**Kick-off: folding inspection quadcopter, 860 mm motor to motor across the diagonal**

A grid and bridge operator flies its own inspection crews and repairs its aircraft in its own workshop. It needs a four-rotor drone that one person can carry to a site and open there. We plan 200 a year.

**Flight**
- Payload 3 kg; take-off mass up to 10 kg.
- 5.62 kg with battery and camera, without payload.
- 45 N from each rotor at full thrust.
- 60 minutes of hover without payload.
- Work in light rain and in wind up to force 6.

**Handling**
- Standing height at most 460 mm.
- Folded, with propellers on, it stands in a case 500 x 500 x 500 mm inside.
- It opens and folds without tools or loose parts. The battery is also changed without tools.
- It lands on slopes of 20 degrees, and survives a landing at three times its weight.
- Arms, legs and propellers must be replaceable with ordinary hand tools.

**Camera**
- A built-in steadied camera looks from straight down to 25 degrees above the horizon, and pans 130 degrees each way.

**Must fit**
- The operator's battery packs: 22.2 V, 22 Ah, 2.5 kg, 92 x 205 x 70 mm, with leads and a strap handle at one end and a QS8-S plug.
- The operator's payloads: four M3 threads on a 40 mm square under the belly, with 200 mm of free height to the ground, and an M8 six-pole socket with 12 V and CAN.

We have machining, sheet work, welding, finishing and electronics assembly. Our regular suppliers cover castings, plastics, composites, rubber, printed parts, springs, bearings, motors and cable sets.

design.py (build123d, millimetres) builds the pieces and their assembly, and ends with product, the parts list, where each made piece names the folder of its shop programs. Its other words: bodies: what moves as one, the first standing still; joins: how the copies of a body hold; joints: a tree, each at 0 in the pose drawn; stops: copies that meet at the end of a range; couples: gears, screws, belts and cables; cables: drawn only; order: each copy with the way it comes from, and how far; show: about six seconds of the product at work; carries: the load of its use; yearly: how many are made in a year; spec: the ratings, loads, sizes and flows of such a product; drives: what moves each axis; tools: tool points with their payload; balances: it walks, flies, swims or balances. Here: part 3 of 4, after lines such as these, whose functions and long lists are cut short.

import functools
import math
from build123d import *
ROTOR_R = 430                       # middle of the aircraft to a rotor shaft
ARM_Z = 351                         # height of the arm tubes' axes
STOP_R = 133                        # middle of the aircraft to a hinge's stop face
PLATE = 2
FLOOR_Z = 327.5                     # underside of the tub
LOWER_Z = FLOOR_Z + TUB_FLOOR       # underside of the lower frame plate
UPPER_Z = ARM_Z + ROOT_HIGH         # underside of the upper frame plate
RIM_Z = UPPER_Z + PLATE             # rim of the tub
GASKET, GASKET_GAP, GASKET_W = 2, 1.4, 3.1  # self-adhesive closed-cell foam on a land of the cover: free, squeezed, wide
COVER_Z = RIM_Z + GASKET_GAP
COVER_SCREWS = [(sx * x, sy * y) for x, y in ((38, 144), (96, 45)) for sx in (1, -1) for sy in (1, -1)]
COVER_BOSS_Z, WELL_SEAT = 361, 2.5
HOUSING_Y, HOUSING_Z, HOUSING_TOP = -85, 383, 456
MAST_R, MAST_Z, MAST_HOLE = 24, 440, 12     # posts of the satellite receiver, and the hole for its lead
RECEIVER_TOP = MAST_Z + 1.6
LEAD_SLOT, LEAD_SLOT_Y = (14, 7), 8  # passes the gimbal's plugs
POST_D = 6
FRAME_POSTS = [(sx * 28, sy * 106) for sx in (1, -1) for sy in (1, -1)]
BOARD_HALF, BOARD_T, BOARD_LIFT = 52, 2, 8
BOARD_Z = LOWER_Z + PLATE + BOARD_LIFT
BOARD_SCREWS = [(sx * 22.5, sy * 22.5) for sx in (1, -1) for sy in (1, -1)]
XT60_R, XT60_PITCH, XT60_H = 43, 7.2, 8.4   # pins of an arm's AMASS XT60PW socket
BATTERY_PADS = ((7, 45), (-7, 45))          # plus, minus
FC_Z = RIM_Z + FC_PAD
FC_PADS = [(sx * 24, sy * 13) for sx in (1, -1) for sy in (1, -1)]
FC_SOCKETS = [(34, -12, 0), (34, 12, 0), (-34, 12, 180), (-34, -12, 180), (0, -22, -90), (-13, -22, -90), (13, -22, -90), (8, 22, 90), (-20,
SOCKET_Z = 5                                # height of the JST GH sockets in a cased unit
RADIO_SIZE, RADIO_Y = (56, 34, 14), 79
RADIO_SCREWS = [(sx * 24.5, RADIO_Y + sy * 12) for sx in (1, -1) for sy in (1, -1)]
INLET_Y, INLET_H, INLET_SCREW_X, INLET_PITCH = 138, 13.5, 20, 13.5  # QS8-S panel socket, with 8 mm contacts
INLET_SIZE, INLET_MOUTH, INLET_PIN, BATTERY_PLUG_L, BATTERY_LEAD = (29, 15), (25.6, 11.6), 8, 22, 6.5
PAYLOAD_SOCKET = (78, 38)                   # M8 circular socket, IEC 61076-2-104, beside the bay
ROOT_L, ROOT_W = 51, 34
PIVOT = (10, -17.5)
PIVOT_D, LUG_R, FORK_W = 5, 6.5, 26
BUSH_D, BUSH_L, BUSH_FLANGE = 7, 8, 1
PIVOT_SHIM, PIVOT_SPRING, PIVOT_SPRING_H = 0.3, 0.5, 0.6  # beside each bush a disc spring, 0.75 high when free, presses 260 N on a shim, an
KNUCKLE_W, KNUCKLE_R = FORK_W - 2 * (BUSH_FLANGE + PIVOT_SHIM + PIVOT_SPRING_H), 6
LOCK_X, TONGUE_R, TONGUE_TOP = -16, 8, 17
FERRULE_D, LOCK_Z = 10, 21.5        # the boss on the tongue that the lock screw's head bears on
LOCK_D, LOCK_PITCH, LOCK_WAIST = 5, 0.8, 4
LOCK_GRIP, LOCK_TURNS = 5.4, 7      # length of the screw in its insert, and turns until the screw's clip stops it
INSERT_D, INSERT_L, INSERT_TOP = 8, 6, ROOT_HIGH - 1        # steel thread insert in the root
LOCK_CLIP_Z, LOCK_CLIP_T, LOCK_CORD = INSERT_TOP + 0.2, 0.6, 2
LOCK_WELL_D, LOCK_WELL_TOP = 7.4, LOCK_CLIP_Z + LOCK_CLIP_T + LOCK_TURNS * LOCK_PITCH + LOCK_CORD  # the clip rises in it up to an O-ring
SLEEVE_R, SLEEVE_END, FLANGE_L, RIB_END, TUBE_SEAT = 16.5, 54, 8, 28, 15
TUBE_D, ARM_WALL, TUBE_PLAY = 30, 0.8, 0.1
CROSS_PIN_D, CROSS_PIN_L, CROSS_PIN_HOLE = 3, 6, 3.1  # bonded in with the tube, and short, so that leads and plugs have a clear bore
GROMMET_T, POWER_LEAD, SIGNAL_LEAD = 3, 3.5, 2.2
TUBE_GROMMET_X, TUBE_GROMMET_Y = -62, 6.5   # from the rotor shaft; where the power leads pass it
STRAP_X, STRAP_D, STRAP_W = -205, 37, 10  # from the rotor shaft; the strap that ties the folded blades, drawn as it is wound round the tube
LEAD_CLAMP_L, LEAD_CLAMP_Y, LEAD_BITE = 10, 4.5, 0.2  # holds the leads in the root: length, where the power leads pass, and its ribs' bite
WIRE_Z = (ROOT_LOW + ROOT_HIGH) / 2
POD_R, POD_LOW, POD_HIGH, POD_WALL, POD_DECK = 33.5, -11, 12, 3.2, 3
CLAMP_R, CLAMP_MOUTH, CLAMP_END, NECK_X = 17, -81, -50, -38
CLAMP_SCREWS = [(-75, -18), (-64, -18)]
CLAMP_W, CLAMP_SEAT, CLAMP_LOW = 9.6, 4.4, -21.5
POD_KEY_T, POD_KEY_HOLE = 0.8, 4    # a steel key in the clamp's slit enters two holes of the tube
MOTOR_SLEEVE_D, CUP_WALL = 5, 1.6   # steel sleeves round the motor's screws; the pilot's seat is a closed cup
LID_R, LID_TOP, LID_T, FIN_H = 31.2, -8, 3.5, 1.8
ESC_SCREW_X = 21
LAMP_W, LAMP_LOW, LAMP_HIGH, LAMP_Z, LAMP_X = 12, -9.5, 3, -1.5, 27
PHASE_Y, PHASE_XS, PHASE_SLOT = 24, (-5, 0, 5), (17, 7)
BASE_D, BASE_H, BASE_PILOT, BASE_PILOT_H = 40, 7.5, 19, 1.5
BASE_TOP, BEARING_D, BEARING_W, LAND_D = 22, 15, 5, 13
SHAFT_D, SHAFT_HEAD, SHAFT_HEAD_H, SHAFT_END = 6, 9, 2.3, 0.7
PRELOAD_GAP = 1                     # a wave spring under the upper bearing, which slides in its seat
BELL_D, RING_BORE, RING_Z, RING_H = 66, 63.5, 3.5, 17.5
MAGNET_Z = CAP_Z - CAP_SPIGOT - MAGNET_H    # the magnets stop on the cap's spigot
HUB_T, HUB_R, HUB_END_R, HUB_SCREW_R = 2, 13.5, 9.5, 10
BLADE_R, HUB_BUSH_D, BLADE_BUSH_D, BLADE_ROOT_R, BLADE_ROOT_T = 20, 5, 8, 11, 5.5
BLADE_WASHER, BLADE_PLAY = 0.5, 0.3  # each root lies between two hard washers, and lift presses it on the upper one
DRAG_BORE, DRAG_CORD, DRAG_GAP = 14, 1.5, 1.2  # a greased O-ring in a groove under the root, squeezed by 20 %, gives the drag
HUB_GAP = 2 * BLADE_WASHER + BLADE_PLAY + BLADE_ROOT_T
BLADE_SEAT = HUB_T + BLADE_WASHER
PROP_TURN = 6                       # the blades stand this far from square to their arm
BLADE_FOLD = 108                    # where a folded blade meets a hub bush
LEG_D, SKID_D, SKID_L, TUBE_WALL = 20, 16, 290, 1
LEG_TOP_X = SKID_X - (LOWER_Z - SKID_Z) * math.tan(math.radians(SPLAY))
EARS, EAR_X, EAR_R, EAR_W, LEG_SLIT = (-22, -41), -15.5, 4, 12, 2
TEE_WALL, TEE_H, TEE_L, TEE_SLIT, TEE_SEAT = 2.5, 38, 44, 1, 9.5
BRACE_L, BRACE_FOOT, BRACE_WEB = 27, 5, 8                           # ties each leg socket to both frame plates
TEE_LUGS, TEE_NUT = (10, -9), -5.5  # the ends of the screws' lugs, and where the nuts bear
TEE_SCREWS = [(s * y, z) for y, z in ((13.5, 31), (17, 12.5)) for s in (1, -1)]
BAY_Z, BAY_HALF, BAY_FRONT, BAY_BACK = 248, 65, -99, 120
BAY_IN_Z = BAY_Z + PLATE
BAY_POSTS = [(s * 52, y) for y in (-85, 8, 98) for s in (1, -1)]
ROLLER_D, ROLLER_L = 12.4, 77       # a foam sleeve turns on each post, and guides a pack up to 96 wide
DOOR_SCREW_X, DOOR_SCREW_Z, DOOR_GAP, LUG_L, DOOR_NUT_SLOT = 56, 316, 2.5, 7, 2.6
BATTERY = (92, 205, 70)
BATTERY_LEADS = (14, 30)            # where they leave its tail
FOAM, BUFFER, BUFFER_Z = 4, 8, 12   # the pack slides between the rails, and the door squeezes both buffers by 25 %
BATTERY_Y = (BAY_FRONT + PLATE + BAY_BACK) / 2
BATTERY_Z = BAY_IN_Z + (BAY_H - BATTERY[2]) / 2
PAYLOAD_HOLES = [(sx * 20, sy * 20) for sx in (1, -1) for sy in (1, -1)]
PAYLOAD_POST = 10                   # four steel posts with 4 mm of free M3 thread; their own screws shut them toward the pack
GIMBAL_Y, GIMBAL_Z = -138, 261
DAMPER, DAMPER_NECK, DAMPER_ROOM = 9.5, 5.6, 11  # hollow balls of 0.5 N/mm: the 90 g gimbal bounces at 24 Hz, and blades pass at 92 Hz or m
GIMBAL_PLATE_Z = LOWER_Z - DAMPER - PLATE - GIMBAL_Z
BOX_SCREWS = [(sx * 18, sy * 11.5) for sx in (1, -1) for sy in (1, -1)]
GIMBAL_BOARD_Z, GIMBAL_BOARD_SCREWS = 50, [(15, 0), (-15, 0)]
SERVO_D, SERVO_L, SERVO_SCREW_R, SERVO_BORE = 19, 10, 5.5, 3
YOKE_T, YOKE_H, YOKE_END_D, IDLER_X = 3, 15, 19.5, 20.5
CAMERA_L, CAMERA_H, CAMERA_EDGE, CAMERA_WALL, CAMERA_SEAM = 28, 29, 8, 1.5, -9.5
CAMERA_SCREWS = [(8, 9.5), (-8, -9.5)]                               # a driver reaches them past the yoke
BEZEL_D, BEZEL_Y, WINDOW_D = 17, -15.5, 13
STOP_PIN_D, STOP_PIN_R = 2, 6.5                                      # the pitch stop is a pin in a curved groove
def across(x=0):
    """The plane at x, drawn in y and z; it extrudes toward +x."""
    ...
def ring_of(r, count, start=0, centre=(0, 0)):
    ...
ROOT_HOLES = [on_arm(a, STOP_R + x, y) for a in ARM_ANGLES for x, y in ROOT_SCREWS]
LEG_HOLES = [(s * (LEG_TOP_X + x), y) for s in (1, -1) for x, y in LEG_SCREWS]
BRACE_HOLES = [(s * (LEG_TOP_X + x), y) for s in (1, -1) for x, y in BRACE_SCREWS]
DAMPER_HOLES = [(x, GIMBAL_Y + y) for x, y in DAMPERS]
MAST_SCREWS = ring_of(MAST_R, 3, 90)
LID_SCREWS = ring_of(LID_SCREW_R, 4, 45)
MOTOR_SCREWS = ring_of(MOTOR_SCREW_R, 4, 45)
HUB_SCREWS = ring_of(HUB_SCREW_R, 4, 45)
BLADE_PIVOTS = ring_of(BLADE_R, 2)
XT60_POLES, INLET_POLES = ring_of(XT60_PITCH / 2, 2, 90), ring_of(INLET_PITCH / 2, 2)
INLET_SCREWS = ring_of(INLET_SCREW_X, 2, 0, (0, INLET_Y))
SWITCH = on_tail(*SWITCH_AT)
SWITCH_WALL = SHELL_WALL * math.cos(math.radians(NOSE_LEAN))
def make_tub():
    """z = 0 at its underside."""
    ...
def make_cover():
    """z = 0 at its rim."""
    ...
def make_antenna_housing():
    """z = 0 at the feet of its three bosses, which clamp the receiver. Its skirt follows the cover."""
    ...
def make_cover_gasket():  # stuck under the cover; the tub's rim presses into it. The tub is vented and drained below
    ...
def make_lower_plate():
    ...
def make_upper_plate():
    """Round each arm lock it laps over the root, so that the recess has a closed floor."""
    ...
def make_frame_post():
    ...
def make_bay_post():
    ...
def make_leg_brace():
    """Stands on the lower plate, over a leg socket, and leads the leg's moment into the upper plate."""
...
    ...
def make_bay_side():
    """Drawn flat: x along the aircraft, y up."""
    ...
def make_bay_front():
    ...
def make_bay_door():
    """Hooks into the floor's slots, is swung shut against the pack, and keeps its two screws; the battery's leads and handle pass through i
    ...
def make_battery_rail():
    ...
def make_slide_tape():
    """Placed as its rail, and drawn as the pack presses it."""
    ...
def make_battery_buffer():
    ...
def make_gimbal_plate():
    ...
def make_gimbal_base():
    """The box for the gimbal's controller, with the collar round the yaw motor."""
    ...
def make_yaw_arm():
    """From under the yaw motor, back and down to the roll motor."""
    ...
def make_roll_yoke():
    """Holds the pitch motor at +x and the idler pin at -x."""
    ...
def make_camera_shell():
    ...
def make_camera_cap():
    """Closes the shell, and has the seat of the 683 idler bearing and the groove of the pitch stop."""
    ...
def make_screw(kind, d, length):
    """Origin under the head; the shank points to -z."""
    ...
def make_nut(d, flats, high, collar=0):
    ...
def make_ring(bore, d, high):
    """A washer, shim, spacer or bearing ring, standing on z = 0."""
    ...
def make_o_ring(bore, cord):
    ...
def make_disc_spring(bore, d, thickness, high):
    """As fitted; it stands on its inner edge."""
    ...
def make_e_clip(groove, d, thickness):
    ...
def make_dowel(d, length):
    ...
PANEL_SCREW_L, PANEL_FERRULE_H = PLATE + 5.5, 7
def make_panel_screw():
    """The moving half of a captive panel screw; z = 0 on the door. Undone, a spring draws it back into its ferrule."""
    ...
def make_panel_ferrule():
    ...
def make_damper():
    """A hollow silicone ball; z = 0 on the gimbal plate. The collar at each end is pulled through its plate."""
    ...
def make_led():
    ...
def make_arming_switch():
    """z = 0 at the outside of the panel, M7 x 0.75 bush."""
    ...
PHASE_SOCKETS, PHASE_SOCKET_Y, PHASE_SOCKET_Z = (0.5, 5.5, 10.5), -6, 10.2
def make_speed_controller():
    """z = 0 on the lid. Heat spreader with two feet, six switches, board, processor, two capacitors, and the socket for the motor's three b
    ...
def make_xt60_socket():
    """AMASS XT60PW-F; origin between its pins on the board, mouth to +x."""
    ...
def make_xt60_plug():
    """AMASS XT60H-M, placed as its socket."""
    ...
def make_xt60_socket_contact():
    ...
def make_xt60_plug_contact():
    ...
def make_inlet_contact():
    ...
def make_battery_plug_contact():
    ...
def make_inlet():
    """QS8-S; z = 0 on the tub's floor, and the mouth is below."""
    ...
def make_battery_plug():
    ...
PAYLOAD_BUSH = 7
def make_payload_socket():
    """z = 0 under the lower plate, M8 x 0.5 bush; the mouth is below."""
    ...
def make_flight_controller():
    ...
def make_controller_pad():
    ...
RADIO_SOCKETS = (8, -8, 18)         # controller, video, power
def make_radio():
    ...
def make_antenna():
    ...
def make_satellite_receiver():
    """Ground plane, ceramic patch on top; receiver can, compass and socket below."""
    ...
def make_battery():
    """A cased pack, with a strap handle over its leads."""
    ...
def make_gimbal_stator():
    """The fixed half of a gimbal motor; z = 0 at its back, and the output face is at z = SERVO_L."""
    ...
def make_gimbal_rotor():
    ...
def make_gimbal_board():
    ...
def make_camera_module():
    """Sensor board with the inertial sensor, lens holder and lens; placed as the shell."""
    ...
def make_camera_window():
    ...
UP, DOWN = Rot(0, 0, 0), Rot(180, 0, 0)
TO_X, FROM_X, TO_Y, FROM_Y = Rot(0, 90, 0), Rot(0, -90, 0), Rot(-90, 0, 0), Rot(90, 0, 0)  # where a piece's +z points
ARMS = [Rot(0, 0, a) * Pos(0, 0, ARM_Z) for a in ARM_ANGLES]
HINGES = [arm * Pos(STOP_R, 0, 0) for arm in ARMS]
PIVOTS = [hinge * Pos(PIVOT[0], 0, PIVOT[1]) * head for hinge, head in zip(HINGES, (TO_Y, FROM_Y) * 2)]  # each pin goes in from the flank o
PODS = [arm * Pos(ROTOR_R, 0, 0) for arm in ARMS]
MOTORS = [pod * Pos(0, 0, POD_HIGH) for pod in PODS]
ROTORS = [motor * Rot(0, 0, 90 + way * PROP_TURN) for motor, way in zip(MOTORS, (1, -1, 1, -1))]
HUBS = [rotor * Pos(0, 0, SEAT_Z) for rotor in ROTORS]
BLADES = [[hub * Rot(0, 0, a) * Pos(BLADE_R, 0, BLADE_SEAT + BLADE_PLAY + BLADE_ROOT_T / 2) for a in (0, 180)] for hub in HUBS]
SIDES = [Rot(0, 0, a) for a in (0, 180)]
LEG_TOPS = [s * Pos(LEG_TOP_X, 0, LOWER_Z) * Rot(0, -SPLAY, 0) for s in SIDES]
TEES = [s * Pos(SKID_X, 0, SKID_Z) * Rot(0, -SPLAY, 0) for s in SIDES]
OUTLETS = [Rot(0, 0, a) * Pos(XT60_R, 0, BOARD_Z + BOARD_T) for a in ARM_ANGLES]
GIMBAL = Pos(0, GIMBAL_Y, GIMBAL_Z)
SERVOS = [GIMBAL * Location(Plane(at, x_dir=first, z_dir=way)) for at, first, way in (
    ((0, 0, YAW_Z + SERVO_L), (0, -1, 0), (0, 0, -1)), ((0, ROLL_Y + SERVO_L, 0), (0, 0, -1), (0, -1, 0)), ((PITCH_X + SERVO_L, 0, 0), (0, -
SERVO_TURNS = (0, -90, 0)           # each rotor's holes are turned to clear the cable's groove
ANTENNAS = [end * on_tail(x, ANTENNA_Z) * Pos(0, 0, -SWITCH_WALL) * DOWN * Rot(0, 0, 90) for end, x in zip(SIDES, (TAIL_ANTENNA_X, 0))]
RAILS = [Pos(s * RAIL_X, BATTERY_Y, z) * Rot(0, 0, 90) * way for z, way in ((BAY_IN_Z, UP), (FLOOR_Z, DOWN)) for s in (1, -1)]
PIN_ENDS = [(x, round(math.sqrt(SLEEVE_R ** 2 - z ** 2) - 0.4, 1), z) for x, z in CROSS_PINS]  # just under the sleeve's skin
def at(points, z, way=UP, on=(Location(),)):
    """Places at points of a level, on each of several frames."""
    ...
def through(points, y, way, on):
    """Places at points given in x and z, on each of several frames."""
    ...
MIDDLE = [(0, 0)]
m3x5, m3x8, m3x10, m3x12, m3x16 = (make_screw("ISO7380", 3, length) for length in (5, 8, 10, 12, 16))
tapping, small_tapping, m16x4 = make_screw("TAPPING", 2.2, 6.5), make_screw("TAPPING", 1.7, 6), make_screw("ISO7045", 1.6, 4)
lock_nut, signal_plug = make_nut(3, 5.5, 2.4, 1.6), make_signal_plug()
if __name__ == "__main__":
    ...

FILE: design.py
    housing_screws = [(x, HOUSING_Y + y) for x, y in MAST_SCREWS]
    door_screws = [(s * DOOR_SCREW_X, DOOR_SCREW_Z) for s in (1, -1)]
    lock, cheeks = [(LOCK_X, 0)], [pivot * way for pivot in PIVOTS for way in (UP, DOWN)]
    bearings = [motor * Pos(0, 0, z) for motor in MOTORS for z in (0, BASE_TOP - BEARING_W)]
    rotors = [servo * Rot(0, 0, turn) for servo, turn in zip(SERVOS, SERVO_TURNS)]
    servo_screws = ring_of(SERVO_SCREW_R, 3)

    def copies(piece, places):
        return [place * piece for place in places]

    assembly = Compound(children=[
        Pos(0, 0, LOWER_Z) * make_lower_plate(),  # Lower plate-1
        Pos(0, 0, UPPER_Z) * make_upper_plate(),  # Upper plate-1
        Pos(0, 0, FLOOR_Z) * make_tub(),  # Tub-1
        Pos(0, 0, COVER_Z) * make_cover(),  # Cover-1
        Pos(0, 0, RIM_Z - (GASKET - GASKET_GAP) / 2) * make_cover_gasket(),  # Cover gasket-1
        Pos(0, HOUSING_Y, RECEIVER_TOP) * make_antenna_housing(),  # Antenna housing-1
        *copies(make_screw("TAPPING", 2.9, 9.5), at(COVER_SCREWS, COVER_BOSS_Z - WELL_SEAT, DOWN)),  # Cover screw
        *copies(make_screw("TAPPING", 2.9, 13), at(housing_screws, MAST_Z - WELL_SEAT, DOWN)),  # Housing screw
        *copies(make_frame_post(), at(FRAME_POSTS, LOWER_Z + PLATE)),  # Frame post
        *copies(m3x10, at(FRAME_POSTS, FLOOR_Z, DOWN)),  # Tub screw
        *copies(m3x8, at(ROOT_HOLES, LOWER_Z, DOWN)),  # Lower plate screw
        *copies(m3x8, at(ROOT_HOLES + FRAME_POSTS + BRACE_HOLES, RIM_Z)),  # Upper plate screw
        Pos(0, 0, BOARD_Z) * make_power_board(),  # Power board-1
        *copies(make_nut(3, 5.5, BOARD_LIFT), at(BOARD_SCREWS, LOWER_Z + PLATE)),  # Board standoff
        *copies(m3x5, at(BOARD_SCREWS, LOWER_Z, DOWN) + at(BOARD_SCREWS, BOARD_Z + BOARD_T)),  # Board screw
        *copies(make_xt60_socket(), OUTLETS),  # Arm outlet
        *copies(make_xt60_socket_contact(), at(XT60_POLES, 0, on=OUTLETS)),  # Arm outlet contact
        *copies(make_xt60_plug(), OUTLETS),  # Arm plug
        *copies(make_xt60_plug_contact(), at(XT60_POLES, 0, on=OUTLETS)),  # Arm plug contact
        Pos(0, INLET_Y, LOWER_Z) * make_inlet(),  # Battery inlet-1
        *copies(make_inlet_contact(), at(INLET_POLES, LOWER_Z, on=[Pos(0, INLET_Y, 0)])),  # Battery inlet contact
        Pos(0, INLET_Y, FLOOR_Z) * make_battery_plug(),  # Battery plug-1
        *copies(make_battery_plug_contact(), at(INLET_POLES, FLOOR_Z, on=[Pos(0, INLET_Y, 0)])),  # Battery plug contact
        *copies(m3x10, at(INLET_SCREWS, FLOOR_Z, DOWN)),  # Inlet screw
        *copies(lock_nut, at(INLET_SCREWS, LOWER_Z + 3)),  # Inlet nut
        Pos(*PAYLOAD_SOCKET, LOWER_Z) * make_payload_socket(),  # Payload socket-1
        Pos(*PAYLOAD_SOCKET, LOWER_Z + PLATE) * make_nut(8, 10, 2),  # Payload socket nut-1
        SWITCH * make_arming_switch(),  # Arming switch-1
        SWITCH * make_nut(7, 10, 2),  # Switch nut-1
        Pos(0, 0, FC_Z) * make_flight_controller(),  # Flight controller-1
        *copies(make_controller_pad(), at(FC_PADS, RIM_Z)),  # Controller pad
        *copies(signal_plug, [Pos(x, y, FC_Z + SOCKET_Z) * Rot(0, 0, a) for x, y, a in FC_SOCKETS]),  # Controller plug
        Pos(0, RADIO_Y, RIM_Z) * make_radio(),  # Radio-1
        *copies(m3x8, at(RADIO_SCREWS, UPPER_Z, DOWN)),  # Radio screw
        *copies(signal_plug, at([(x, RADIO_Y - RADIO_SIZE[1] / 2) for x in RADIO_SOCKETS], RIM_Z + SOCKET_Z, Rot(0, 0, -90))),  # Radio plug
        *copies(make_antenna(), ANTENNAS),  # Antenna
        Pos(0, HOUSING_Y, MAST_Z) * make_satellite_receiver(),  # Satellite receiver-1

        *copies(make_hinge_root(), HINGES),  # Hinge root
        *copies(make_arm_socket(), HINGES),  # Arm socket
        *copies(make_pivot_bush(), [hinge * Pos(PIVOT[0], s * KNUCKLE_W / 2, PIVOT[1]) * way for hinge in HINGES for s, way in ((1, TO_Y), (-1, FROM_Y))]),  # Pivot bush
        *copies(make_pivot_pin(), at(MIDDLE, ROOT_W / 2, on=PIVOTS)),  # Pivot pin
        *copies(make_e_clip(4, 9, 0.7), at(MIDDLE, ROOT_W / 2 - PIN_GROOVE - 0.025, DOWN, PIVOTS)),  # Pivot clip
        *copies(make_ring(5.1, 10, PIVOT_SHIM), at(MIDDLE, KNUCKLE_W / 2 + BUSH_FLANGE, on=cheeks)),  # Pivot shim
        *copies(make_disc_spring(5.2, 10, PIVOT_SPRING, PIVOT_SPRING_H), at(MIDDLE, FORK_W / 2 - PIVOT_SPRING_H, on=cheeks)),  # Pivot spring
        *copies(make_ring(LOCK_D, INSERT_D, INSERT_L), at(lock, INSERT_TOP - INSERT_L, on=HINGES)),  # Lock insert
        *copies(make_lock_screw(), at(lock, LOCK_Z, on=HINGES)),  # Lock screw
        *copies(make_lock_knob(), at(lock, LOCK_Z, on=HINGES)),  # Lock knob
        *copies(make_e_clip(LOCK_GROOVE_D, 7, LOCK_CLIP_T), at(lock, LOCK_CLIP_Z, Rot(0, 0, 180), HINGES)),  # Lock clip
        *copies(make_o_ring(LOCK_WAIST, LOCK_CORD), at(lock, LOCK_WELL_TOP - LOCK_CORD / 2, on=HINGES)),  # Lock ring
        *copies(make_lead_clamp(), [hinge * Pos(LEAD_CLAMP_X, 0, WIRE_Z) * way for way in (UP, DOWN) for hinge in HINGES]),  # Lead clamp
        *copies(make_wire_liner(), at(MIDDLE, 0, TO_X, HINGES)),  # Wire liner
        *copies(make_arm_tube(), at([(TUBE_SEAT, 0)], 0, on=HINGES)),  # Arm tube
        *copies(make_dowel(CROSS_PIN_D, CROSS_PIN_L), [hinge * Pos(x, s * y, z) * way for hinge in HINGES for s, way in ((1, FROM_Y), (-1, TO_Y)) for x, y, z in PIN_ENDS]),  # Short cross pin
        *copies(make_tube_grommet(), at([(TUBE_GROMMET_X, 0)], 0, TO_X, PODS)),  # Tube grommet
        *copies(make_ring(TUBE_D, STRAP_D, STRAP_W), at([(STRAP_X, 0)], 0, TO_X, PODS)),  # Blade strap

        *copies(make_motor_pod(), PODS),  # Motor pod
        *copies(make_screw("ISO4762", 2.5, 12), through(CLAMP_SCREWS, CLAMP_SEAT, TO_Y, PODS)),  # Clamp screw
        *copies(make_nut(2.5, 5, 2), through(CLAMP_SCREWS, -CLAMP_SEAT, FROM_Y, PODS)),  # Clamp nut
        *copies(make_pod_key(), through(MIDDLE, POD_KEY_T / 2, FROM_Y, PODS)),  # Pod key
        *copies(make_lamp_lens(), PODS),  # Lamp lens
        *copies(make_led(), at([(LAMP_X - 1, 0)], LAMP_Z, TO_X * Rot(0, 0, 90), PODS)),  # Navigation LED
        *copies(make_pod_lid(), at(MIDDLE, LID_TOP, on=PODS)),  # Pod lid
        *copies(make_pod_gasket(), at(MIDDLE, LID_TOP, on=PODS)),  # Pod gasket
        *copies(make_phase_grommet(), at([(0, PHASE_Y)], POD_CEILING, on=PODS)),  # Phase grommet
        *copies(tapping, at(LID_SCREWS, LID_TOP - LID_T + FIN_H, DOWN, PODS)),  # Lid screw
        *copies(make_thermal_pad(), at(MIDDLE, LID_TOP, on=PODS)),  # Thermal pad
        *copies(make_speed_controller(), at(MIDDLE, LID_TOP, on=PODS)),  # Speed controller
        *copies(make_screw("ISO4762", 2, 5), at(ring_of(ESC_SCREW_X, 2), LID_TOP + 2, on=PODS)),  # Controller screw

        *copies(make_motor_base(), MOTORS),  # Motor base
        *copies(make_screw("ISO4762", 3, 8), at(MOTOR_SCREWS, -POD_DECK - 0.5, DOWN, MOTORS)),  # Motor screw
        *copies(make_ring(3.2, 7, 0.5), at(MOTOR_SCREWS, -POD_DECK, DOWN, MOTORS)),  # Motor washer
        *copies(make_ring(3.2, MOTOR_SLEEVE_D, POD_DECK), at(MOTOR_SCREWS, 0, DOWN, MOTORS)),  # Motor sleeve
        *copies(make_stator(), at(MIDDLE, BASE_H, on=MOTORS)),  # Stator
        *copies(make_ring(9.4, BEARING_D, BEARING_W), bearings),  # Bearing outer ring
        *copies(make_ring(SHAFT_D, 8.9, BEARING_W), bearings),  # Bearing inner ring
        *copies(make_ring(12, BEARING_D - 0.2, PRELOAD_GAP), at(MIDDLE, SPRING_Z, on=MOTORS)),  # Bearing wave washer
        *copies(make_bearing_spacer(), at(MIDDLE, BEARING_W, on=ROTORS)),  # Bearing spacer
        *copies(make_motor_shaft(), ROTORS),  # Motor shaft
        *copies(make_bell_cap(), ROTORS),  # Bell cap
        *copies(make_flux_ring(), at(MIDDLE, RING_Z, on=ROTORS)),  # Flux ring
        *copies(make_magnets(), at(MIDDLE, MAGNET_Z, on=ROTORS)),  # Magnets
        *copies(make_ring(6.05, 8.5, CAP_UNDER - BASE_TOP), at(MIDDLE, BASE_TOP, on=ROTORS)),  # Shaft shim
        *copies(make_ring(3.2, 9, 0.8), at(MIDDLE, 0, DOWN, ROTORS)),  # Shaft washer
        *copies(m3x8, at(MIDDLE, -0.8, DOWN, ROTORS)),  # Shaft screw

        *copies(make_hub_plate(), [hub * Pos(0, 0, z) for hub in HUBS for z in (0, HUB_T + HUB_GAP)]),  # Hub plate
        *copies(make_hub_bush(), at(HUB_SCREWS, HUB_T, on=HUBS)),  # Hub bush
        *copies(make_blade_bush(), at(BLADE_PIVOTS, HUB_T, on=HUBS)),  # Blade bush
        *copies(m3x16, at(BLADE_PIVOTS + HUB_SCREWS, 2 * HUB_T + HUB_GAP, on=HUBS)),  # Hub screw
        *copies(lock_nut, at(BLADE_PIVOTS, 0, DOWN, HUBS)),  # Blade nut
        *copies(make_ring(BLADE_BUSH_D + 0.2, 2 * HUB_END_R, BLADE_WASHER), [place for hub in HUBS for z in (HUB_T, HUB_T + HUB_GAP - BLADE_WASHER) for place in at(BLADE_PIVOTS, z, on=[hub])]),  # Blade washer
        *copies(make_o_ring(DRAG_BORE, DRAG_CORD), at(BLADE_PIVOTS, BLADE_SEAT + DRAG_GAP / 2, on=HUBS)),  # Friction ring
        *copies(make_blade_cw(), BLADES[0] + BLADES[2]),  # Blade CW
        *copies(make_blade_ccw(), BLADES[1] + BLADES[3]),  # Blade CCW

        *copies(make_leg_socket(), LEG_TOPS),  # Leg socket
        *copies(make_leg_brace(), at([(LEG_TOP_X, 0)], LOWER_Z + PLATE, on=SIDES)),  # Leg brace
        *copies(m3x12, at(LEG_HOLES, LOWER_Z + PLATE + BRACE_FOOT)),  # Leg socket screw
        *copies(make_screw("ISO4762", 3, 10), through([(EAR_X, z) for z in EARS], 0.5 - EAR_W / 2, FROM_Y, LEG_TOPS)),  # Leg clamp screw
        *copies(make_leg_tube(), at(MIDDLE, TEE_SEAT, on=TEES)),  # Leg tube
        *copies(make_skid_tube(), through(MIDDLE, -SKID_L / 2, TO_Y, TEES)),  # Skid tube

        *copies(make_tee(), TEES),  # Tee
        *copies(make_screw("ISO4762", 3, 20), [tee * Pos(TEE_LUGS[0], y, z) * TO_X for tee in TEES for y, z in TEE_SCREWS]),  # Tee screw
        *copies(lock_nut, [tee * Pos(TEE_NUT, y, z) * FROM_X * Rot(0, 0, 30) for tee in TEES for y, z in TEE_SCREWS]),  # Tee nut
        *copies(make_skid_pad(), [tee * end * Pos(0, SKID_L / 2, 0) * TO_Y for tee in TEES for end in SIDES]),  # Skid pad

        Pos(0, 0, BAY_Z) * make_bay_floor(),  # Bay floor-1
        *copies(make_bay_side(), [Location(across(x)) * Pos(0, BAY_IN_Z, 0) for x in (BAY_HALF - PLATE, -BAY_HALF)]),  # Bay side
        Pos(0, BAY_FRONT + PLATE, BAY_IN_Z) * FROM_Y * make_bay_front(),  # Bay front-1
        Pos(0, BAY_BACK + PLATE, BAY_IN_Z) * FROM_Y * make_bay_door(),  # Bay door-1
        *copies(make_bay_post(), at(BAY_POSTS, BAY_IN_Z)),  # Bay post
        *copies(m3x8, at(BAY_POSTS, LOWER_Z + PLATE) + at(BAY_POSTS, BAY_Z, DOWN)),  # Bay screw
        *copies(make_ring(POST_D + 0.4, ROLLER_D, ROLLER_L), at(BAY_POSTS, BAY_IN_Z)),  # Post sleeve
        *copies(make_nut(3, 5.5, PAYLOAD_POST), at(PAYLOAD_HOLES, BAY_Z, DOWN)),  # Payload post
        *copies(m3x8, at(PAYLOAD_HOLES, BAY_IN_Z)),  # Payload screw
        *copies(make_nut(3, 5.5, 2.4), through(door_screws, BAY_BACK - (LUG_L - DOOR_NUT_SLOT) / 2, FROM_Y * Rot(0, 0, 30), [UP])),  # Door nut
        *copies(make_panel_screw(), through(door_screws, BAY_BACK + PLATE, TO_Y, [UP])),  # Door screw
        *copies(make_panel_ferrule(), through(door_screws, BAY_BACK + PLATE, TO_Y, [UP])),  # Door ferrule
        *copies(make_battery_rail(), RAILS),  # Battery rail
        *copies(make_slide_tape(), RAILS),  # Slide tape
        *copies(make_battery_buffer(), [Pos(0, y, BAY_IN_Z + BUFFER_Z) * way for y, way in ((BAY_FRONT + PLATE, TO_Y), (BAY_BACK, FROM_Y))]),  # Battery buffer
        Pos(0, BATTERY_Y, BATTERY_Z) * make_battery(),  # Battery-1

        *copies(make_damper(), at(DAMPER_HOLES, LOWER_Z - DAMPER)),  # Damper
        GIMBAL * Pos(0, 0, GIMBAL_PLATE_Z) * make_gimbal_plate(),  # Gimbal plate-1
        GIMBAL * make_gimbal_base(),  # Gimbal base-1
        *copies(tapping, at(BOX_SCREWS, GIMBAL_PLATE_Z + PLATE, on=[GIMBAL])),  # Gimbal plate screw
        GIMBAL * Pos(0, 0, GIMBAL_BOARD_Z) * make_gimbal_board(),  # Gimbal controller-1
        *copies(small_tapping, at(GIMBAL_BOARD_SCREWS, GIMBAL_BOARD_Z + 1.2, on=[GIMBAL])),  # Gimbal board screw
        *copies(make_gimbal_stator(), SERVOS),  # Gimbal stator
        *copies(make_gimbal_rotor(), rotors),  # Gimbal rotor
        *copies(m16x4, at(servo_screws, -1.6, DOWN, SERVOS)),  # Stator screw
        *copies(m16x4, at(servo_screws, SERVO_L + 1.6, UP, rotors)),  # Rotor screw
        GIMBAL * make_yaw_arm(),  # Yaw arm-1
        GIMBAL * make_roll_yoke(),  # Roll yoke-1
        GIMBAL * make_camera_shell(),  # Camera shell-1
        GIMBAL * make_camera_cap(),  # Camera cap-1
        *copies(small_tapping, [GIMBAL * Pos(CAMERA_SEAM - 1.5, y, z) * FROM_X for y, z in CAMERA_SCREWS]),  # Camera screw
        GIMBAL * make_camera_module(),  # Camera module-1
        GIMBAL * Pos(0, BEZEL_Y + 1.2, 0) * FROM_Y * make_camera_window(),  # Camera window-1
        GIMBAL * Pos(-IDLER_X, 0, 0) * TO_X * make_ring(4.6, 7, 3),  # Idler outer ring-1
        GIMBAL * Pos(-IDLER_X, 0, 0) * TO_X * make_ring(3, 4.3, 3),  # Idler inner ring-1
        GIMBAL * Pos(-IDLER_X - 7, 0, 0) * TO_X * make_dowel(3, 10),  # Idler pin-1
        GIMBAL * Pos(-IDLER_X - 7, STOP_PIN_R, 0) * TO_X * make_dowel(STOP_PIN_D, 10),  # Pitch stop pin-1
    ])


# ================================================================ product
FOUR = range(4)


def names(piece, first, count=1):
    return [f"{piece}-{i + 1}" for i in range(first, first + count)]


def of(k, piece, each=1):
    """The copies of a piece that belong to arm, leg or motor k."""
    return names(piece, k * each, each)


def one(k, piece):
    return f"{piece}-{k + 1}"


def spot(frame, x=0, y=0, z=0):
    return [round(v, 3) for v in (frame * Pos(x, y, z)).position]


def way(frame, x=0, y=0, z=0):
    return [round(v, 6) for v in ((frame * Pos(x, y, z)).position - frame.position).normalized()]


def blades(k):
    return of(k // 2, "Blade CCW" if k % 2 else "Blade CW", 2)


def made(material, finish, **more):
    return {"material": material, "finish": finish, **more}


def unit(name, finish, material, grams, **more):
    return {"bought": name, "finish": finish, "material": material, "grams": grams, **more}


def black(name):
    return {"bought": name, "finish": "blackened steel", "material": "stainless steel 304"}


def tapped(d, pitch, points, z0, z1, male=False):
    return [{"male": male, "d": d, "pitch": pitch, "from": [x, y, z0], "to": [x, y, z1]} for x, y in points]


ALU, STAINLESS, HARD, NYLON = "aluminium 6061-T6", "stainless steel 303", "stainless steel 420", "PA6-GF30"
CARBON = "phenolic laminate"
TUBE = "aluminium 7075-T6"
SHELL, WEAVE, ANODISED, MATT, GREY = "#333335 plastic", "#2e2e30 plastic", "#303032 anodised", "#151516 plastic", "#4a4a4d plastic"
ROTOR_MOTOR = "frameless brushless motor 6010, 300 rpm/V, 25 V 800 W: wound stator with 24 slots, rotor set of 28 N42SH magnets"
GIMBAL_MOTOR = "gimbal motor 1504 brushless 12 V 3 W, hollow shaft, two bearings, magnetic encoder"
CONNECTORS = {"Arm outlet": ("connector XT60PW-F socket 30 A, 60 A peak", 1.8), "Arm plug": ("connector XT60H-M plug 30 A, 60 A peak", 1.8),
              "Battery inlet": ("connector QS8-S panel socket 110 A, 180 A peak", 9), "Battery plug": ("connector QS8-S anti-spark plug 110 A, 180 A peak", 11)}
PANEL_SCREW = "captive panel screw M3, knurled, spring-retracted, in a flare-in ferrule"

MADE = {
    "Tub": made(NYLON, SHELL), "Cover": made(NYLON, SHELL), "Antenna housing": made("ASA", SHELL), "Cover gasket": made("foam", "black foam"),
    "Lower plate": made(CARBON, WEAVE), "Upper plate": made(CARBON, WEAVE), "Frame post": made(ALU, ANODISED), "Power board": made("FR4", "green plastic"),
    "Hinge root": made(ALU, ANODISED), "Arm socket": made(ALU, ANODISED), "Pivot bush": made("acetal (POM)", "black plastic"), "Pivot pin": made(HARD, "stainless steel"),
    "Lock screw": made(STAINLESS, "stainless steel", threads=tapped(LOCK_D, LOCK_PITCH, [(0, 0)], LOCK_THREAD, LOCK_TIP, True)),
    "Lock knob": made(ALU, "#505053 anodised"), "Wire liner": made("acetal (POM)", "black plastic"), "Lead clamp": made("PA12", SHELL), "Tube grommet": made("rubber EPDM", "black rubber"),
    "Motor pod": made(NYLON, "#3c3c3f plastic"), "Lamp lens": made("PC", "#101012 plastic"), "Pod lid": made(ALU, ANODISED), "Pod key": made("stainless steel 304", "stainless steel"),
    "Pod gasket": made("silicone", "black rubber"), "Phase grommet": made("rubber EPDM", "black rubber"), "Thermal pad": made("silicone", "grey rubber"),
    "Motor base": made(ALU, ANODISED), "Bell cap": made(ALU, ANODISED), "Flux ring": made("free-cutting steel 11SMnPb30", "#38383a paint"), "Motor shaft": made(HARD, "stainless steel"),
    "Bearing spacer": made(STAINLESS, "stainless steel"),
    "Hub plate": made("aluminium 7075-T6", ANODISED), "Hub bush": made("aluminium 7075-T6", ANODISED), "Blade bush": made("aluminium 7075-T6", ANODISED),
    "Blade CW": made(NYLON, GREY), "Blade CCW": made(NYLON, GREY),
    **{name: made(TUBE, "#2e2e30 anodised") for name in ("Arm tube", "Leg tube", "Skid tube")},
    "Leg socket": made(ALU, ANODISED), "Leg brace": made(ALU, ANODISED), "Tee": made("PA12", SHELL), "Skid pad": made("foam", "#1e1e1f foam"),
    "Bay floor": made(CARBON, MATT), "Bay side": made(CARBON, MATT), "Bay front": made(CARBON, MATT), "Bay door": made(CARBON, MATT), "Bay post": made(ALU, ANODISED),
    "Battery rail": made("foam", "black foam"), "Battery buffer": made("foam", "black foam"), "Controller pad": made("foam", "black foam"),
    "Gimbal plate": made(CARBON, WEAVE), "Gimbal base": made("PA12", SHELL), "Yaw arm": made("PA12", SHELL), "Roll yoke": made("PA12", GREY),
    "Camera shell": made("PA12", GREY), "Camera cap": made("PA12", GREY),
}
BOUGHT = {
    **{name: black("ISO7380 M3x8") for name in ("Lower plate screw", "Upper plate screw", "Radio screw", "Shaft screw", "Bay screw", "Payload screw")},
    **{name: black("ISO10511 M3") for name in ("Inlet nut", "Blade nut", "Tee nut")},
    **{name: black("TAPPING 2.2x6.5") for name in ("Lid screw", "Gimbal plate screw")},
    **{name: black("TAPPING 1.7x6") for name in ("Gimbal board screw", "Camera screw")},
    **{name: black("ISO7045 M1.6x4") for name in ("Stator screw", "Rotor screw")},
    **{name: black("ISO7380 M3x10") for name in ("Tub screw", "Inlet screw")},
    **{name: {"bought": "BEARING 696"} for name in ("Bearing outer ring", "Bearing inner ring")},
    **{name: {"bought": "BEARING 683"} for name in ("Idler outer ring", "Idler inner ring")},
    "Cover screw": black("TAPPING 2.9x9.5"), "Housing screw": black("TAPPING 2.9x13"), "Leg socket screw": black("ISO7380 M3x12"),
    "Board screw": black("ISO7380 M3x5"), "Hub screw": black("ISO7380 M3x16"), "Door nut": black("ISO4032 M3"),
    "Clamp screw": black("ISO4762 M2.5x12"), "Clamp nut": black("ISO4032 M2.5"), "Controller screw": black("ISO4762 M2x5"), "Motor screw": black("ISO4762 M3x8"),
    "Leg clamp screw": black("ISO4762 M3x10"), "Tee screw": black("ISO4762 M3x20"), "Motor washer": {"bought": "ISO7089 M3"},
    "Pivot spring": unit("disc spring DIN 2093 A 10 x 5.2 x 0.5, free height 0.75, 260 N at 0.6", "blackened steel", "spring steel", 0.22),
    "Pivot shim": unit("shim washer DIN 988 5x10x0.3", "stainless steel", "stainless steel 304", 0.14),
    "Pivot clip": black("DIN6799 4"), "Lock clip": black("DIN6799 3.2"), "Idler pin": {"bought": "ISO2338 3x10"}, "Pitch stop pin": black("ISO2338 2x10"), "Navigation LED": {"bought": "LED 3"},
    "Arming switch": unit("sealed push button switch, M7 bush, 5 V 0.5 A", "red plastic", "PA6", 2, threads=tapped(7, 0.75, [(0, 0)], -SWITCH_WALL, 3, True)),
    "Switch nut": unit("thin nut M7x0.75", "blackened steel", "brass", 0.8, threads=tapped(7, 0.75, [(0, 0)], 0, 2)),
    "Short cross pin": black("ISO2338 3x6"), "Friction ring": {"bought": "ORING 14x1.5"}, "Lock ring": {"bought": "ORING 4x2"},
    "Lock insert": unit("key-locking thread insert M5 in M8, 6 long", "stainless steel", "stainless steel 304", 1.3,
                        threads=tapped(LOCK_D, LOCK_PITCH, [(0, 0)], INSERT_L, 0) + tapped(INSERT_D, 1.25, [(0, 0)], INSERT_L, 0, True)),
    "Blade strap": unit("hook-and-loop cable strap 250 x 10, back to back", "black plastic", "PA6", 1.5),
    "Blade washer": unit("thrust washer 8.2x19x0.5", "black plastic", "acetal (POM)", 0.16), "Motor sleeve": unit("spacer sleeve 3.2x5x3", "stainless steel", "stainless steel 304", 0.3),
    "Bearing wave washer": unit("wave spring washer 12x14.8, free height 1.8, 25 N at 1.0", "steel", "spring steel", 0.1),
    "Payload post": unit("hex standoff M3x10", "blackened steel", "stainless steel 304", 1.6, threads=tapped(3, 0.5, [(0, 0)], 0, PAYLOAD_POST)),
    "Payload socket": unit("connector M8 panel socket, 6 poles, 30 V 1.5 A", "nickel", "brass", 4, threads=tapped(8, 0.5, [(0, 0)], 0, PAYLOAD_BUSH, True)),
    "Payload socket nut": unit("thin nut M8x0.5", "nickel", "brass", 0.6, threads=tapped(8, 0.5, [(0, 0)], 0, 2)),
    "Post sleeve": unit("foam tube 6.4 x 12.4, 77 long", "black foam", "foam", 1), "Slide tape": unit("self-adhesive slide tape 12 x 0.25", "black plastic", "PET", 0.7),
    "Shaft shim": unit("shim washer 6x8.5x1", "stainless steel", "stainless steel 304", 0.2), "Shaft washer": unit("washer DIN 9021 M3", "stainless steel", "stainless steel 304", 0.35),
    "Board standoff": unit("hex standoff M3x8", "brass", "brass", 1.3, threads=tapped(3, 0.5, [(0, 0)], 0, BOARD_LIFT)),
    "Door screw": unit(PANEL_SCREW, "blackened steel", "stainless steel 304", 2.6, threads=tapped(3, 0.5, [(0, 0)], -PLATE, -PANEL_SCREW_L, True)),
    "Door ferrule": unit(PANEL_SCREW, "blackened steel", ALU, 1),
    "Damper": unit("hollow gimbal damping ball 10 x 9.5, 30 Shore A, 0.5 N/mm", "grey rubber", "silicone", 0.3),
    "Stator": unit(ROTOR_MOTOR, "copper", "copper", 100), "Magnets": unit(ROTOR_MOTOR, "nickel", "steel", 24.5),
    "Speed controller": unit("brushless speed controller 6S 25 V 40 A, 60 A peak, conformal-coated, with lamp output", "#1c3f7a plastic", "FR4", 20),
    **{name: unit(kind, "yellow plastic", "PA6", grams) for name, (kind, grams) in CONNECTORS.items()},
    **{f"{name} contact": unit(kind, "brass", "brass", grams / 2) for name, (kind, grams) in CONNECTORS.items()},
    **{name: unit("connector JST GH plug", "white plastic", "PA6", 0.2) for name in ("Controller plug", "Radio plug")},
    "Flight controller": unit("flight controller 5 V 2.5 W with gyroscopes, accelerometers, barometer and buzzer", "#8a8d92 plastic", "ABS", 38),
    "Radio": unit("radio air unit for control, telemetry and video, 2.4 GHz, 12 V 4 W", "#56585c paint", ALU, 48, threads=tapped(3, 0.5, [(x, y - RADIO_Y) for x, y in RADIO_SCREWS], 0, 7)),
    "Antenna": unit("adhesive dipole antenna 2.4 GHz", "black plastic", "FR4", 1),
    "Satellite receiver": unit("GNSS receiver module with patch antenna and compass, 5 V 0.5 W", "green plastic", "FR4", 34),
    "Battery": unit("smart lithium battery pack 6S 22.2 V 22 Ah with protection board, thermistor and handle", "#0a0a0b plastic", "ABS", 2500),
    "Gimbal stator": unit(GIMBAL_MOTOR, GREY, ALU, 7, threads=tapped(1.6, 0.35, ring_of(SERVO_SCREW_R, 3), 0, 3)),
    "Gimbal rotor": unit(GIMBAL_MOTOR, GREY, ALU, 5, threads=tapped(1.6, 0.35, ring_of(SERVO_SCREW_R, 3), SERVO_L, SERVO_L - 3)),
    "Gimbal controller": unit("three-axis gimbal controller board 12 V 1 W", "green plastic", "FR4", 5),
    "Camera module": unit("low-light camera module 5 V 1 W with M12 lens and inertial sensor", "#1b2340 plastic", "FR4", 9),
    "Camera window": unit("coated glass window 13 x 1", "#8f9cc8 plastic", "glass", 0.3),
}


def arm_body(k):
    singles = ("Arm socket", "Lock ring", "Wire liner", "Arm tube", "Blade strap", "Tube grommet", "Motor pod", "Pod key", "Phase grommet", "Lamp lens", "Navigation LED", "Pod lid", "Pod gasket",
               "Thermal pad", "Speed controller", "Motor base", "Bearing wave washer", "Stator")
    sets = (("Pivot bush", 2), ("Short cross pin", 6), ("Clamp screw", 2), ("Clamp nut", 2), ("Controller screw", 2), ("Bearing outer ring", 2),
            ("Lid screw", 4), ("Motor screw", 4), ("Motor washer", 4), ("Motor sleeve", 4))
    return [one(k, n) for n in singles] + [c for n, each in sets for c in of(k, n, each)]


def rotor_body(k):
    singles = ("Motor shaft", "Bell cap", "Flux ring", "Magnets", "Bearing spacer", "Shaft shim", "Shaft washer", "Shaft screw")
    sets = (("Bearing inner ring", 2), ("Hub plate", 2), ("Blade nut", 2), ("Blade washer", 4), ("Friction ring", 2), ("Blade bush", 2), ("Hub bush", 4), ("Hub screw", 6))
    return [one(k, n) for n in singles] + [c for n, each in sets for c in of(k, n, each)]


def locked(screws, host):
    return [[screw, host, "glue"] for screw in screws]


def arm_joins(k):
    socket, tube, pod, base, cap, shaft, ring = (one(k, n) for n in ("Arm socket", "Arm tube", "Motor pod", "Motor base", "Bell cap", "Motor shaft", "Flux ring"))
    return [
        [tube, socket, "glue"], [tube, pod, "clamp"], [one(k, "Lock knob"), one(k, "Lock screw"), "press"],
        *[[c, socket, "press"] for c in of(k, "Pivot bush", 2)], *[[c, socket, "glue"] for c in of(k, "Short cross pin", 6)],
        [one(k, "Lock ring"), socket, "press"], [one(k, "Tube grommet"), tube, "press"], [one(k, "Blade strap"), tube, "glue"], [one(k, "Phase grommet"), pod, "glue"], *[[c, pod, "glue"] for c in of(k, "Motor sleeve", 4)],
        [one(k, "Pivot clip"), one(k, "Pivot pin"), "snap"], [one(k, "Lock clip"), one(k, "Lock screw"), "snap"],
        [one(k, "Thermal pad"), one(k, "Pod lid"), "glue"], [one(k, "Lamp lens"), pod, "glue"], [one(k, "Navigation LED"), one(k, "Lamp lens"), "glue"],
        [one(k, "Stator"), base, "glue"], [of(k, "Bearing outer ring", 2)[0], base, "press"],
        [shaft, cap, "press"], [ring, cap, "glue"], [one(k, "Magnets"), ring, "glue"],
        *locked(of(k, "Shaft screw"), shaft), *locked(of(k, "Hub screw", 6)[2:], cap), *locked(of(k, "Motor screw", 4), base),
        *locked(of(k, "Controller screw", 2), one(k, "Pod lid")), *locked(of(k, "Lower plate screw", 4) + of(k, "Upper plate screw", 4), one(k, "Hinge root")),
        *[[screw, nut, "glue"] for screw, nut in zip(of(k, "Clamp screw", 2), of(k, "Clamp nut", 2))], *locked(of(k, "Payload screw"), one(k, "Payload post")),
        *[[c, "Power board-1", "solder"] for c in of(k, "Arm outlet contact", 2)],
    ]


def leg_joins(k):
    return [[one(k, "Leg tube"), one(k, "Leg socket"), "clamp"], *[[one(k, tube), one(k, "Tee"), "clamp"] for tube in ("Leg tube", "Skid tube")],
            *locked(of(k, "Leg socket screw", 4) + of(k, "Leg clamp screw", 2), one(k, "Leg socket")),
            *[[pad, one(k, "Skid tube"), "press"] for pad in of(k, "Skid pad", 2)]]


def stowed(k):
    """Before an arm folds, its lock is undone and its blades are laid along it."""
    turn = PROP_TURN * (-1 if k % 2 else 1)
    return {f"lock {k + 1}.turn": 360 * LOCK_TURNS, f"blade {k + 1}a": 90 - turn, f"blade {k + 1}b": -90 - turn}


def arm_joints(k):
    n, hinge = k + 1, HINGES[k]
    return [
        {"name": f"fold {n}", "type": "hinge", "on": "frame", "moves": f"arm {n}", "at": spot(hinge, PIVOT[0], 0, PIVOT[1]), "axis": way(hinge, y=1), "range": [0, 90],
         "after": stowed(k), "holds_by": [one(k, "Lock screw"), one(k, "Lock insert")]},
        {"name": f"lock {n}", "type": "turn-slide", "on": f"arm {n}", "moves": f"lock {n}", "at": spot(hinge, LOCK_X, 0, LOCK_Z), "axis": [0, 0, 1],
         "range": {"slide": [0, LOCK_PITCH * LOCK_TURNS], "turn": [0, 360 * LOCK_TURNS]}, "holds_by": [one(k, "Lock screw"), one(k, "Lock ring")]},
        {"name": f"rotor {n}", "type": "hinge", "on": f"arm {n}", "moves": f"rotor {n}", "at": spot(MOTORS[k], z=BASE_TOP / 2), "axis": [0, 0, 1]},
        *[{"name": f"blade {n}{tag}", "type": "hinge", "on": f"rotor {n}", "moves": f"blade {n}{tag}", "at": spot(BLADES[k][i]), "axis": [0, 0, 1], "range": [-BLADE_FOLD, BLADE_FOLD],
           "holds_by": [of(k, "Friction ring", 2)[i], blades(k)[i]]} for i, tag in enumerate("ab")],
    ]


def put(copies, source=None, travel=30):
    copies = [copies] if isinstance(copies, str) else copies
    return {"put": copies, "from": source, "travel": travel} if source else {"put": copies}


def group(name, *steps):
    return {"group": name, "steps": list(steps)}


ABOVE, BELOW, AHEAD, BEHIND, RIGHT, LEFT = [0, 0, 1], [0, 0, -1], [0, -1, 0], [0, 1, 0], [1, 0, 0], [-1, 0, 0]


def arm_steps(k):
    """Motor, pod and boom of one arm, built on the bench and then pinned to its root."""
    # the speed controller comes with its leads and plugs, which are passed through neck, tube and root, and are long enough to hold the lid off; the order leaves them out
    # the lock ring is slid over the screw's thread on a thin fitting sleeve, and only then pushed up its well
    frame, n = HINGES[k], k + 1
    out, back, near, far = way(frame, x=1), way(frame, x=-1), way(frame, y=1), way(frame, y=-1)
    outers, inners, bushes, pins = of(k, "Bearing outer ring", 2), of(k, "Bearing inner ring", 2), of(k, "Pivot bush", 2), of(k, "Short cross pin", 6)
    return [
        group(f"bell {n}", put(one(k, "Bell cap")), put(one(k, "Motor shaft"), ABOVE, 40), put(one(k, "Flux ring"), BELOW), put(one(k, "Magnets"), BELOW), put(one(k, "Shaft shim"), BELOW)),
        group(f"motor {n}", put(one(k, "Motor base")), put([outers[0], inners[0]], BELOW), put(one(k, "Bearing spacer"), ABOVE), put(one(k, "Bearing wave washer"), ABOVE),
              put([outers[1], inners[1]], ABOVE), put(one(k, "Stator"), ABOVE), put(f"@bell {n}", ABOVE, 40), put(one(k, "Shaft washer"), BELOW), put(one(k, "Shaft screw"), BELOW)),
        group(f"lid {n}", put(one(k, "Pod lid")), put(one(k, "Thermal pad"), ABOVE), put(one(k, "Speed controller"), ABOVE), put(of(k, "Controller screw", 2), ABOVE), put(one(k, "Pod gasket"), ABOVE)),
        group(f"pod {n}", put(one(k, "Motor pod")), put(one(k, "Lamp lens"), out), put(one(k, "Navigation LED"), back, 10), put(one(k, "Phase grommet"), ABOVE), put(of(k, "Motor sleeve", 4), ABOVE),
              put(f"@motor {n}", ABOVE), put(of(k, "Motor washer", 4), BELOW), put(of(k, "Motor screw", 4), BELOW), put(f"@lid {n}", BELOW), put(of(k, "Lid screw", 4), BELOW)),
        group(f"lock {n}", put(one(k, "Lock screw")), put(one(k, "Lock knob"), ABOVE)),
        group(f"arm {n}", put(one(k, "Arm socket")), put(bushes[0], near), put(bushes[1], far), put(one(k, "Wire liner"), out, 60), put(one(k, "Arm tube"), out, 50),
              put(pins[:3], near), put(pins[3:], far), put(f"@lock {n}", ABOVE), put(one(k, "Lock ring"), BELOW, 45), put(one(k, "Lock clip"), back, 15),
              put(one(k, "Blade strap"), out, 155), put(one(k, "Tube grommet"), out), put(f"@pod {n}", out, 45), put(one(k, "Pod key"), BELOW), put(of(k, "Clamp nut", 2), far), put(of(k, "Clamp screw", 2), near)),
        put(f"@arm {n}", ABOVE, 50), put(of(k, "Pivot shim", 2), BELOW), put(of(k, "Pivot spring", 2), BELOW),
        put(one(k, "Pivot pin"), way(PIVOTS[k], z=1), 42), put(one(k, "Pivot clip"), out, 15),
    ]


def propeller_steps(k):
    plates, screws, washers = of(k, "Hub plate", 2), of(k, "Hub screw", 6), of(k, "Blade washer", 4)
    return [
        group(f"propeller {k + 1}", put(plates[0]), put(of(k, "Hub bush", 4) + of(k, "Blade bush", 2), ABOVE), put(washers[:2], ABOVE), put(of(k, "Friction ring", 2), ABOVE),
              put(blades(k), ABOVE), put(washers[2:], ABOVE), put(plates[1], ABOVE), put(screws[:2], ABOVE), put(of(k, "Blade nut", 2), BELOW)),
        put(f"@propeller {k + 1}", ABOVE), put(screws[2:], ABOVE),
    ]


def leg_steps(k):
    tee, pads = TEES[k], of(k, "Skid pad", 2)
    return [
        group(f"leg {k + 1}", put(one(k, "Tee")), put(of(k, "Tee nut", 4), way(tee, x=-1)), put(one(k, "Skid tube"), way(tee, y=1), 180), put(one(k, "Leg tube"), way(tee, z=1), 40),
              put(of(k, "Tee screw", 4), way(tee, x=1)), put(pads[0], way(tee, y=1), 60), put(pads[1], way(tee, y=-1), 60)),
        put(f"@leg {k + 1}", way(tee, z=-1), 60), put(of(k, "Leg clamp screw", 2), way(tee, y=-1)),
    ]


def connector(name, k=0):
    return [one(k, name), *of(k, f"{name} contact", 2)]


def servo(i):
    return put([one(i, "Gimbal stator"), one(i, "Gimbal rotor")])


ORDER = [
    put("Lower plate-1"), put(names("Hinge root", 0, 4), ABOVE), put(names("Lower plate screw", 0, 16), BELOW), put(names("Lock insert", 0, 4), ABOVE),
    put(names("Board standoff", 0, 4), ABOVE), put(names("Board screw", 0, 4), BELOW), put(names("Frame post", 0, 4), ABOVE),
    group("tub", put("Tub-1"), *[put(one(i, "Antenna"), way(ANTENNAS[i], z=1), 20) for i in range(2)], put(names("Door nut", 0, 2), ABOVE, 55),
          put(connector("Battery inlet"), ABOVE, 50), put(names("Inlet screw", 0, 2), BELOW), put(names("Inlet nut", 0, 2), ABOVE),
          {"put": ["Arming switch-1"], "path": [[12 * v for v in way(SWITCH, z=-1)], [0, 0, 40]]}, put("Switch nut-1", way(SWITCH, z=1)),
          put(names("Battery rail", 2, 2), BELOW), put(names("Slide tape", 2, 2), BELOW)),
    put("@tub", BELOW, 60), put(names("Tub screw", 0, 4), BELOW), put("Payload socket-1", BELOW), put("Payload socket nut-1", ABOVE, 45),
    put(names("Leg socket", 0, 2), BELOW), put(names("Leg brace", 0, 2), ABOVE, 45), put(names("Leg socket screw", 0, 8), ABOVE, 45),
    put(names("Bay post", 0, 6), BELOW), put(names("Bay screw", 0, 6), ABOVE, 45), put(names("Post sleeve", 0, 6), BELOW, 80), put(names("Bay side", 0, 2), BELOW),
    group("bay front", put("Bay front-1"), put("Battery buffer-1", BEHIND)), put("@bay front", BELOW),
    group("bay floor", put("Bay floor-1"), put(names("Battery rail", 0, 2), ABOVE), put(names("Slide tape", 0, 2), ABOVE),
          put(names("Payload post", 0, 4), BELOW), put(names("Payload screw", 0, 4), ABOVE)),
    put("@bay floor", BELOW), put(names("Bay screw", 6, 6), BELOW),
    group("camera", put("Camera shell-1"), put("Camera window-1", AHEAD), {**servo(2), "from": RIGHT, "travel": 20}, put(of(2, "Rotor screw", 3), LEFT), put("Camera module-1", LEFT)),
    # the idler pin is pressed into the loose bearing, whose inner ring lies on the anvil; it floats in the yoke while the camera goes in, and is bonded once the screws are tight
    group("idler", put(["Idler outer ring-1", "Idler inner ring-1"]), put("Idler pin-1", LEFT)),
    group("camera cap", put("Camera cap-1"), put("@idler", LEFT)),
    group("yoke", put("Roll yoke-1"), {**servo(1), "from": BEHIND, "travel": 20}, put(of(1, "Rotor screw", 3), AHEAD), {"put": ["@camera cap"], "path": [[10, 0, 0], [0, -40, 0]]},
          put("@camera", AHEAD, 40), put(names("Camera screw", 0, 2), LEFT), put(of(2, "Stator screw", 3), RIGHT), put("Pitch stop pin-1", LEFT)),
    group("gimbal", put("Gimbal base-1"), {**servo(0), "from": BELOW, "travel": 20}, put(of(0, "Stator screw", 3), ABOVE), put("Gimbal controller-1", ABOVE), put(names("Gimbal board screw", 0, 2), ABOVE),
          put("Gimbal plate-1", ABOVE), put(names("Gimbal plate screw", 0, 4), ABOVE), put(names("Damper", 0, 4), ABOVE),
          put("Yaw arm-1", BELOW), put(of(0, "Rotor screw", 3), BELOW), put("@yoke", AHEAD, 60), put(of(1, "Stator screw", 3), BEHIND)),
    put("@gimbal", BELOW, 90),
    group("board", put("Power board-1"), *[put(connector("Arm outlet", k), ABOVE) for k in FOUR]), put("@board", ABOVE, 40), put(names("Board screw", 4, 4), ABOVE),
    *[step for k in FOUR for step in arm_steps(k)],
    *[put(connector("Arm plug", k), way(ARMS[k], x=1), 10) for k in FOUR], put(names("Lead clamp", 0, 4), ABOVE, 40), put(names("Lead clamp", 4, 4), ABOVE, 40),
    group("deck", put("Upper plate-1"), put("Radio-1", ABOVE), put(names("Radio screw", 0, 4), BELOW), put(names("Controller pad", 0, 4), ABOVE), put("Flight controller-1", ABOVE)),
    put("@deck", ABOVE, 40), put(names("Upper plate screw", 0, 24), ABOVE),
    *[put(one(i, "Controller plug"), way(Rot(0, 0, socket[2]), x=1), 10) for i, socket in enumerate(FC_SOCKETS)], put(names("Radio plug", 0, 3), AHEAD, 10),
    group("cover", put("Cover-1"), put("Cover gasket-1", BELOW), put("Satellite receiver-1", ABOVE), put("Antenna housing-1", ABOVE, 70), put(names("Housing screw", 0, 3), BELOW, 95)),
    put("@cover", ABOVE, 50), put(names("Cover screw", 0, 8), BELOW, 45),
    *[step for k in range(2) for step in leg_steps(k)],
    put("Battery-1", BEHIND, 230), group("door", put("Bay door-1"), put("Battery buffer-2", AHEAD)),
    {"put": ["@door"], "turn": {"at": [0, BAY_BACK + PLATE, BAY_IN_Z], "axis": [1, 0, 0], "angle": -20}, "path": [[0, 0.7, 2], [0, 60, 0]]},
    *[put([one(i, "Door ferrule"), one(i, "Door screw")], BEHIND) for i in range(2)], put(connector("Battery plug"), BELOW),
    *[step for k in FOUR for step in propeller_steps(k)],
]


def lead(d, colour, *stations):
    return {"d": d, "finish": f"{colour} rubber", "through": list(stations)}


def via(body, frame, point, heading):
    return [body, spot(frame, *point), way(frame, *heading)]


def inside(point, heading):
    return via("frame", UP, point, heading)


ALONG = (1, 0, 0)
WAVE = 10.5                         # the waves of the leads in the tube give the 28 mm that folding takes
OUTLET_Z = BOARD_Z + BOARD_T + XT60_H / 2 - ARM_Z
PLUG_Z = FC_Z + SOCKET_Z
BOARD_PLUG_Z = BOARD_Z + BOARD_T + 4.2


def along_arm(k, lane):
    """From the clamp in the root, through hinge and tube, to the far end of the speed controller."""
    arm, body, y = ARMS[k], f"arm {k + 1}", lane * XT60_PITCH / 2
    clamp = [(STOP_R + LEAD_CLAMP_X + s * LEAD_CLAMP_L / 2, lane * LEAD_CLAMP_Y, WIRE_Z) for s in (-1, 1)]
    waves = [(STOP_R + u, y, z) for u, z in ((20, WIRE_Z), (43, WIRE_Z), (71, WAVE), (106, -WAVE), (141, WAVE), (176, -WAVE), (208, WAVE - 2))]
    grommet = [(ROTOR_R + TUBE_GROMMET_X + u, lane * TUBE_GROMMET_Y, 0) for u in (-1, GROMMET_T + 1)]
    pod = [(ROTOR_R + x, y, z) for x, z in ((NECK_X, 0.5), (-17, -1.3), (15, -1.7 if lane else -2.3))]
    return [*[via("frame", arm, point, ALONG) for point in clamp], *[via(body, arm, point, ALONG) for point in (*waves, *grommet, *pod)]]


def arm_cables(k):
    arm, pod, body = ARMS[k], PODS[k], f"arm {k + 1}"
    x, y, _ = FC_SOCKETS[k]
    sx, sy, socket = math.copysign(1, x), math.copysign(1, y), LID_TOP + PHASE_SOCKET_Z
    return [
        *[lead(POWER_LEAD, colour, via("frame", arm, (XT60_R + 25.7, lane * XT60_PITCH / 2, OUTLET_Z), ALONG), *along_arm(k, lane)) for colour, lane in (("red", 1), ("black", -1))],
        lead(SIGNAL_LEAD, "white", inside((x + 2.5 * sx, y, PLUG_Z), (sx, 0, 0)), inside((46 * sx, y, RIM_Z - 1), BELOW), inside((47 * sx, 24 * sy, ARM_Z + 5), (0, sy, 0)),
             via("frame", arm, (72, 0, 3), ALONG), *along_arm(k, 0)),
        *[lead(POWER_LEAD, "black", via(body, pod, (start, PHASE_SOCKET_Y, socket), BEHIND), via(body, pod, (x + 3, 12, socket), (-0.3, 1, 0)), via(body, pod, (x, PHASE_Y, POD_CEILING + 1), ABOVE),
               via(body, pod, (x, PHASE_Y, POD_HIGH + BASE_H - 2.2), ABOVE)) for start, x in zip(PHASE_SOCKETS, PHASE_XS)],
        *[lead(1, colour, via(body, pod, (LAMP_X - 5, v, LAMP_Z), LEFT), via(body, pod, (19, v - 3, 2), AHEAD), via(body, pod, (12, -17 + v, 0), LEFT), via(body, pod, (-3.5, -12, v - 1.7), BEHIND))
          for colour, v in (("red", 1.25), ("black", -1.25))],
    ]


def battery_cables():
    """The pack's leads hang in a loop behind the door, which gives its plug the stroke."""
    tail, over, bend = BATTERY_Y + BATTERY[1] / 2 - 1, UPPER_Z - 3.5, 20
    wide, high = BATTERY_LEADS[0], BATTERY_Z + BATTERY_LEADS[1]
    for colour, s, (x, y) in zip(("red", "black"), (1, -1), BATTERY_PADS):
        pole = s * INLET_PITCH / 2
        yield lead(BATTERY_LEAD, colour, inside((s * wide, tail, high), BEHIND), inside((s * wide, INLET_Y + bend, high), BEHIND), inside((s * wide, INLET_Y + 2 * bend, high - bend), BELOW),
                   inside((pole + 3 * s, INLET_Y + bend, high - 2 * bend), AHEAD), inside((pole, INLET_Y, high - bend), ABOVE), inside((pole, INLET_Y, FLOOR_Z - BATTERY_PLUG_L), ABOVE))
        yield lead(BATTERY_LEAD, colour, inside((pole, INLET_Y, FLOOR_Z + INLET_H), ABOVE), inside((pole, INLET_Y - bend, over), AHEAD), inside((x, y + bend, over), AHEAD), inside((x, y, BOARD_Z + BOARD_T), BELOW))


def to_payload(x):
    """Down onto the payload socket's pins."""
    return [inside((PAYLOAD_SOCKET[0] + x, PAYLOAD_SOCKET[1], z), BELOW) for z in (LOWER_Z + 17, LOWER_Z + PAYLOAD_BUSH)]


def to_gimbal(x, y):
    """Down through the nose onto the gimbal controller's socket."""
    return [inside((x, GIMBAL_Y + LEAD_SLOT_Y + y, LOWER_Z + 5), BELOW), inside((x, GIMBAL_Y + LEAD_SLOT_Y + y, GIMBAL_Z + GIMBAL_BOARD_Z + 4.7), BELOW)]
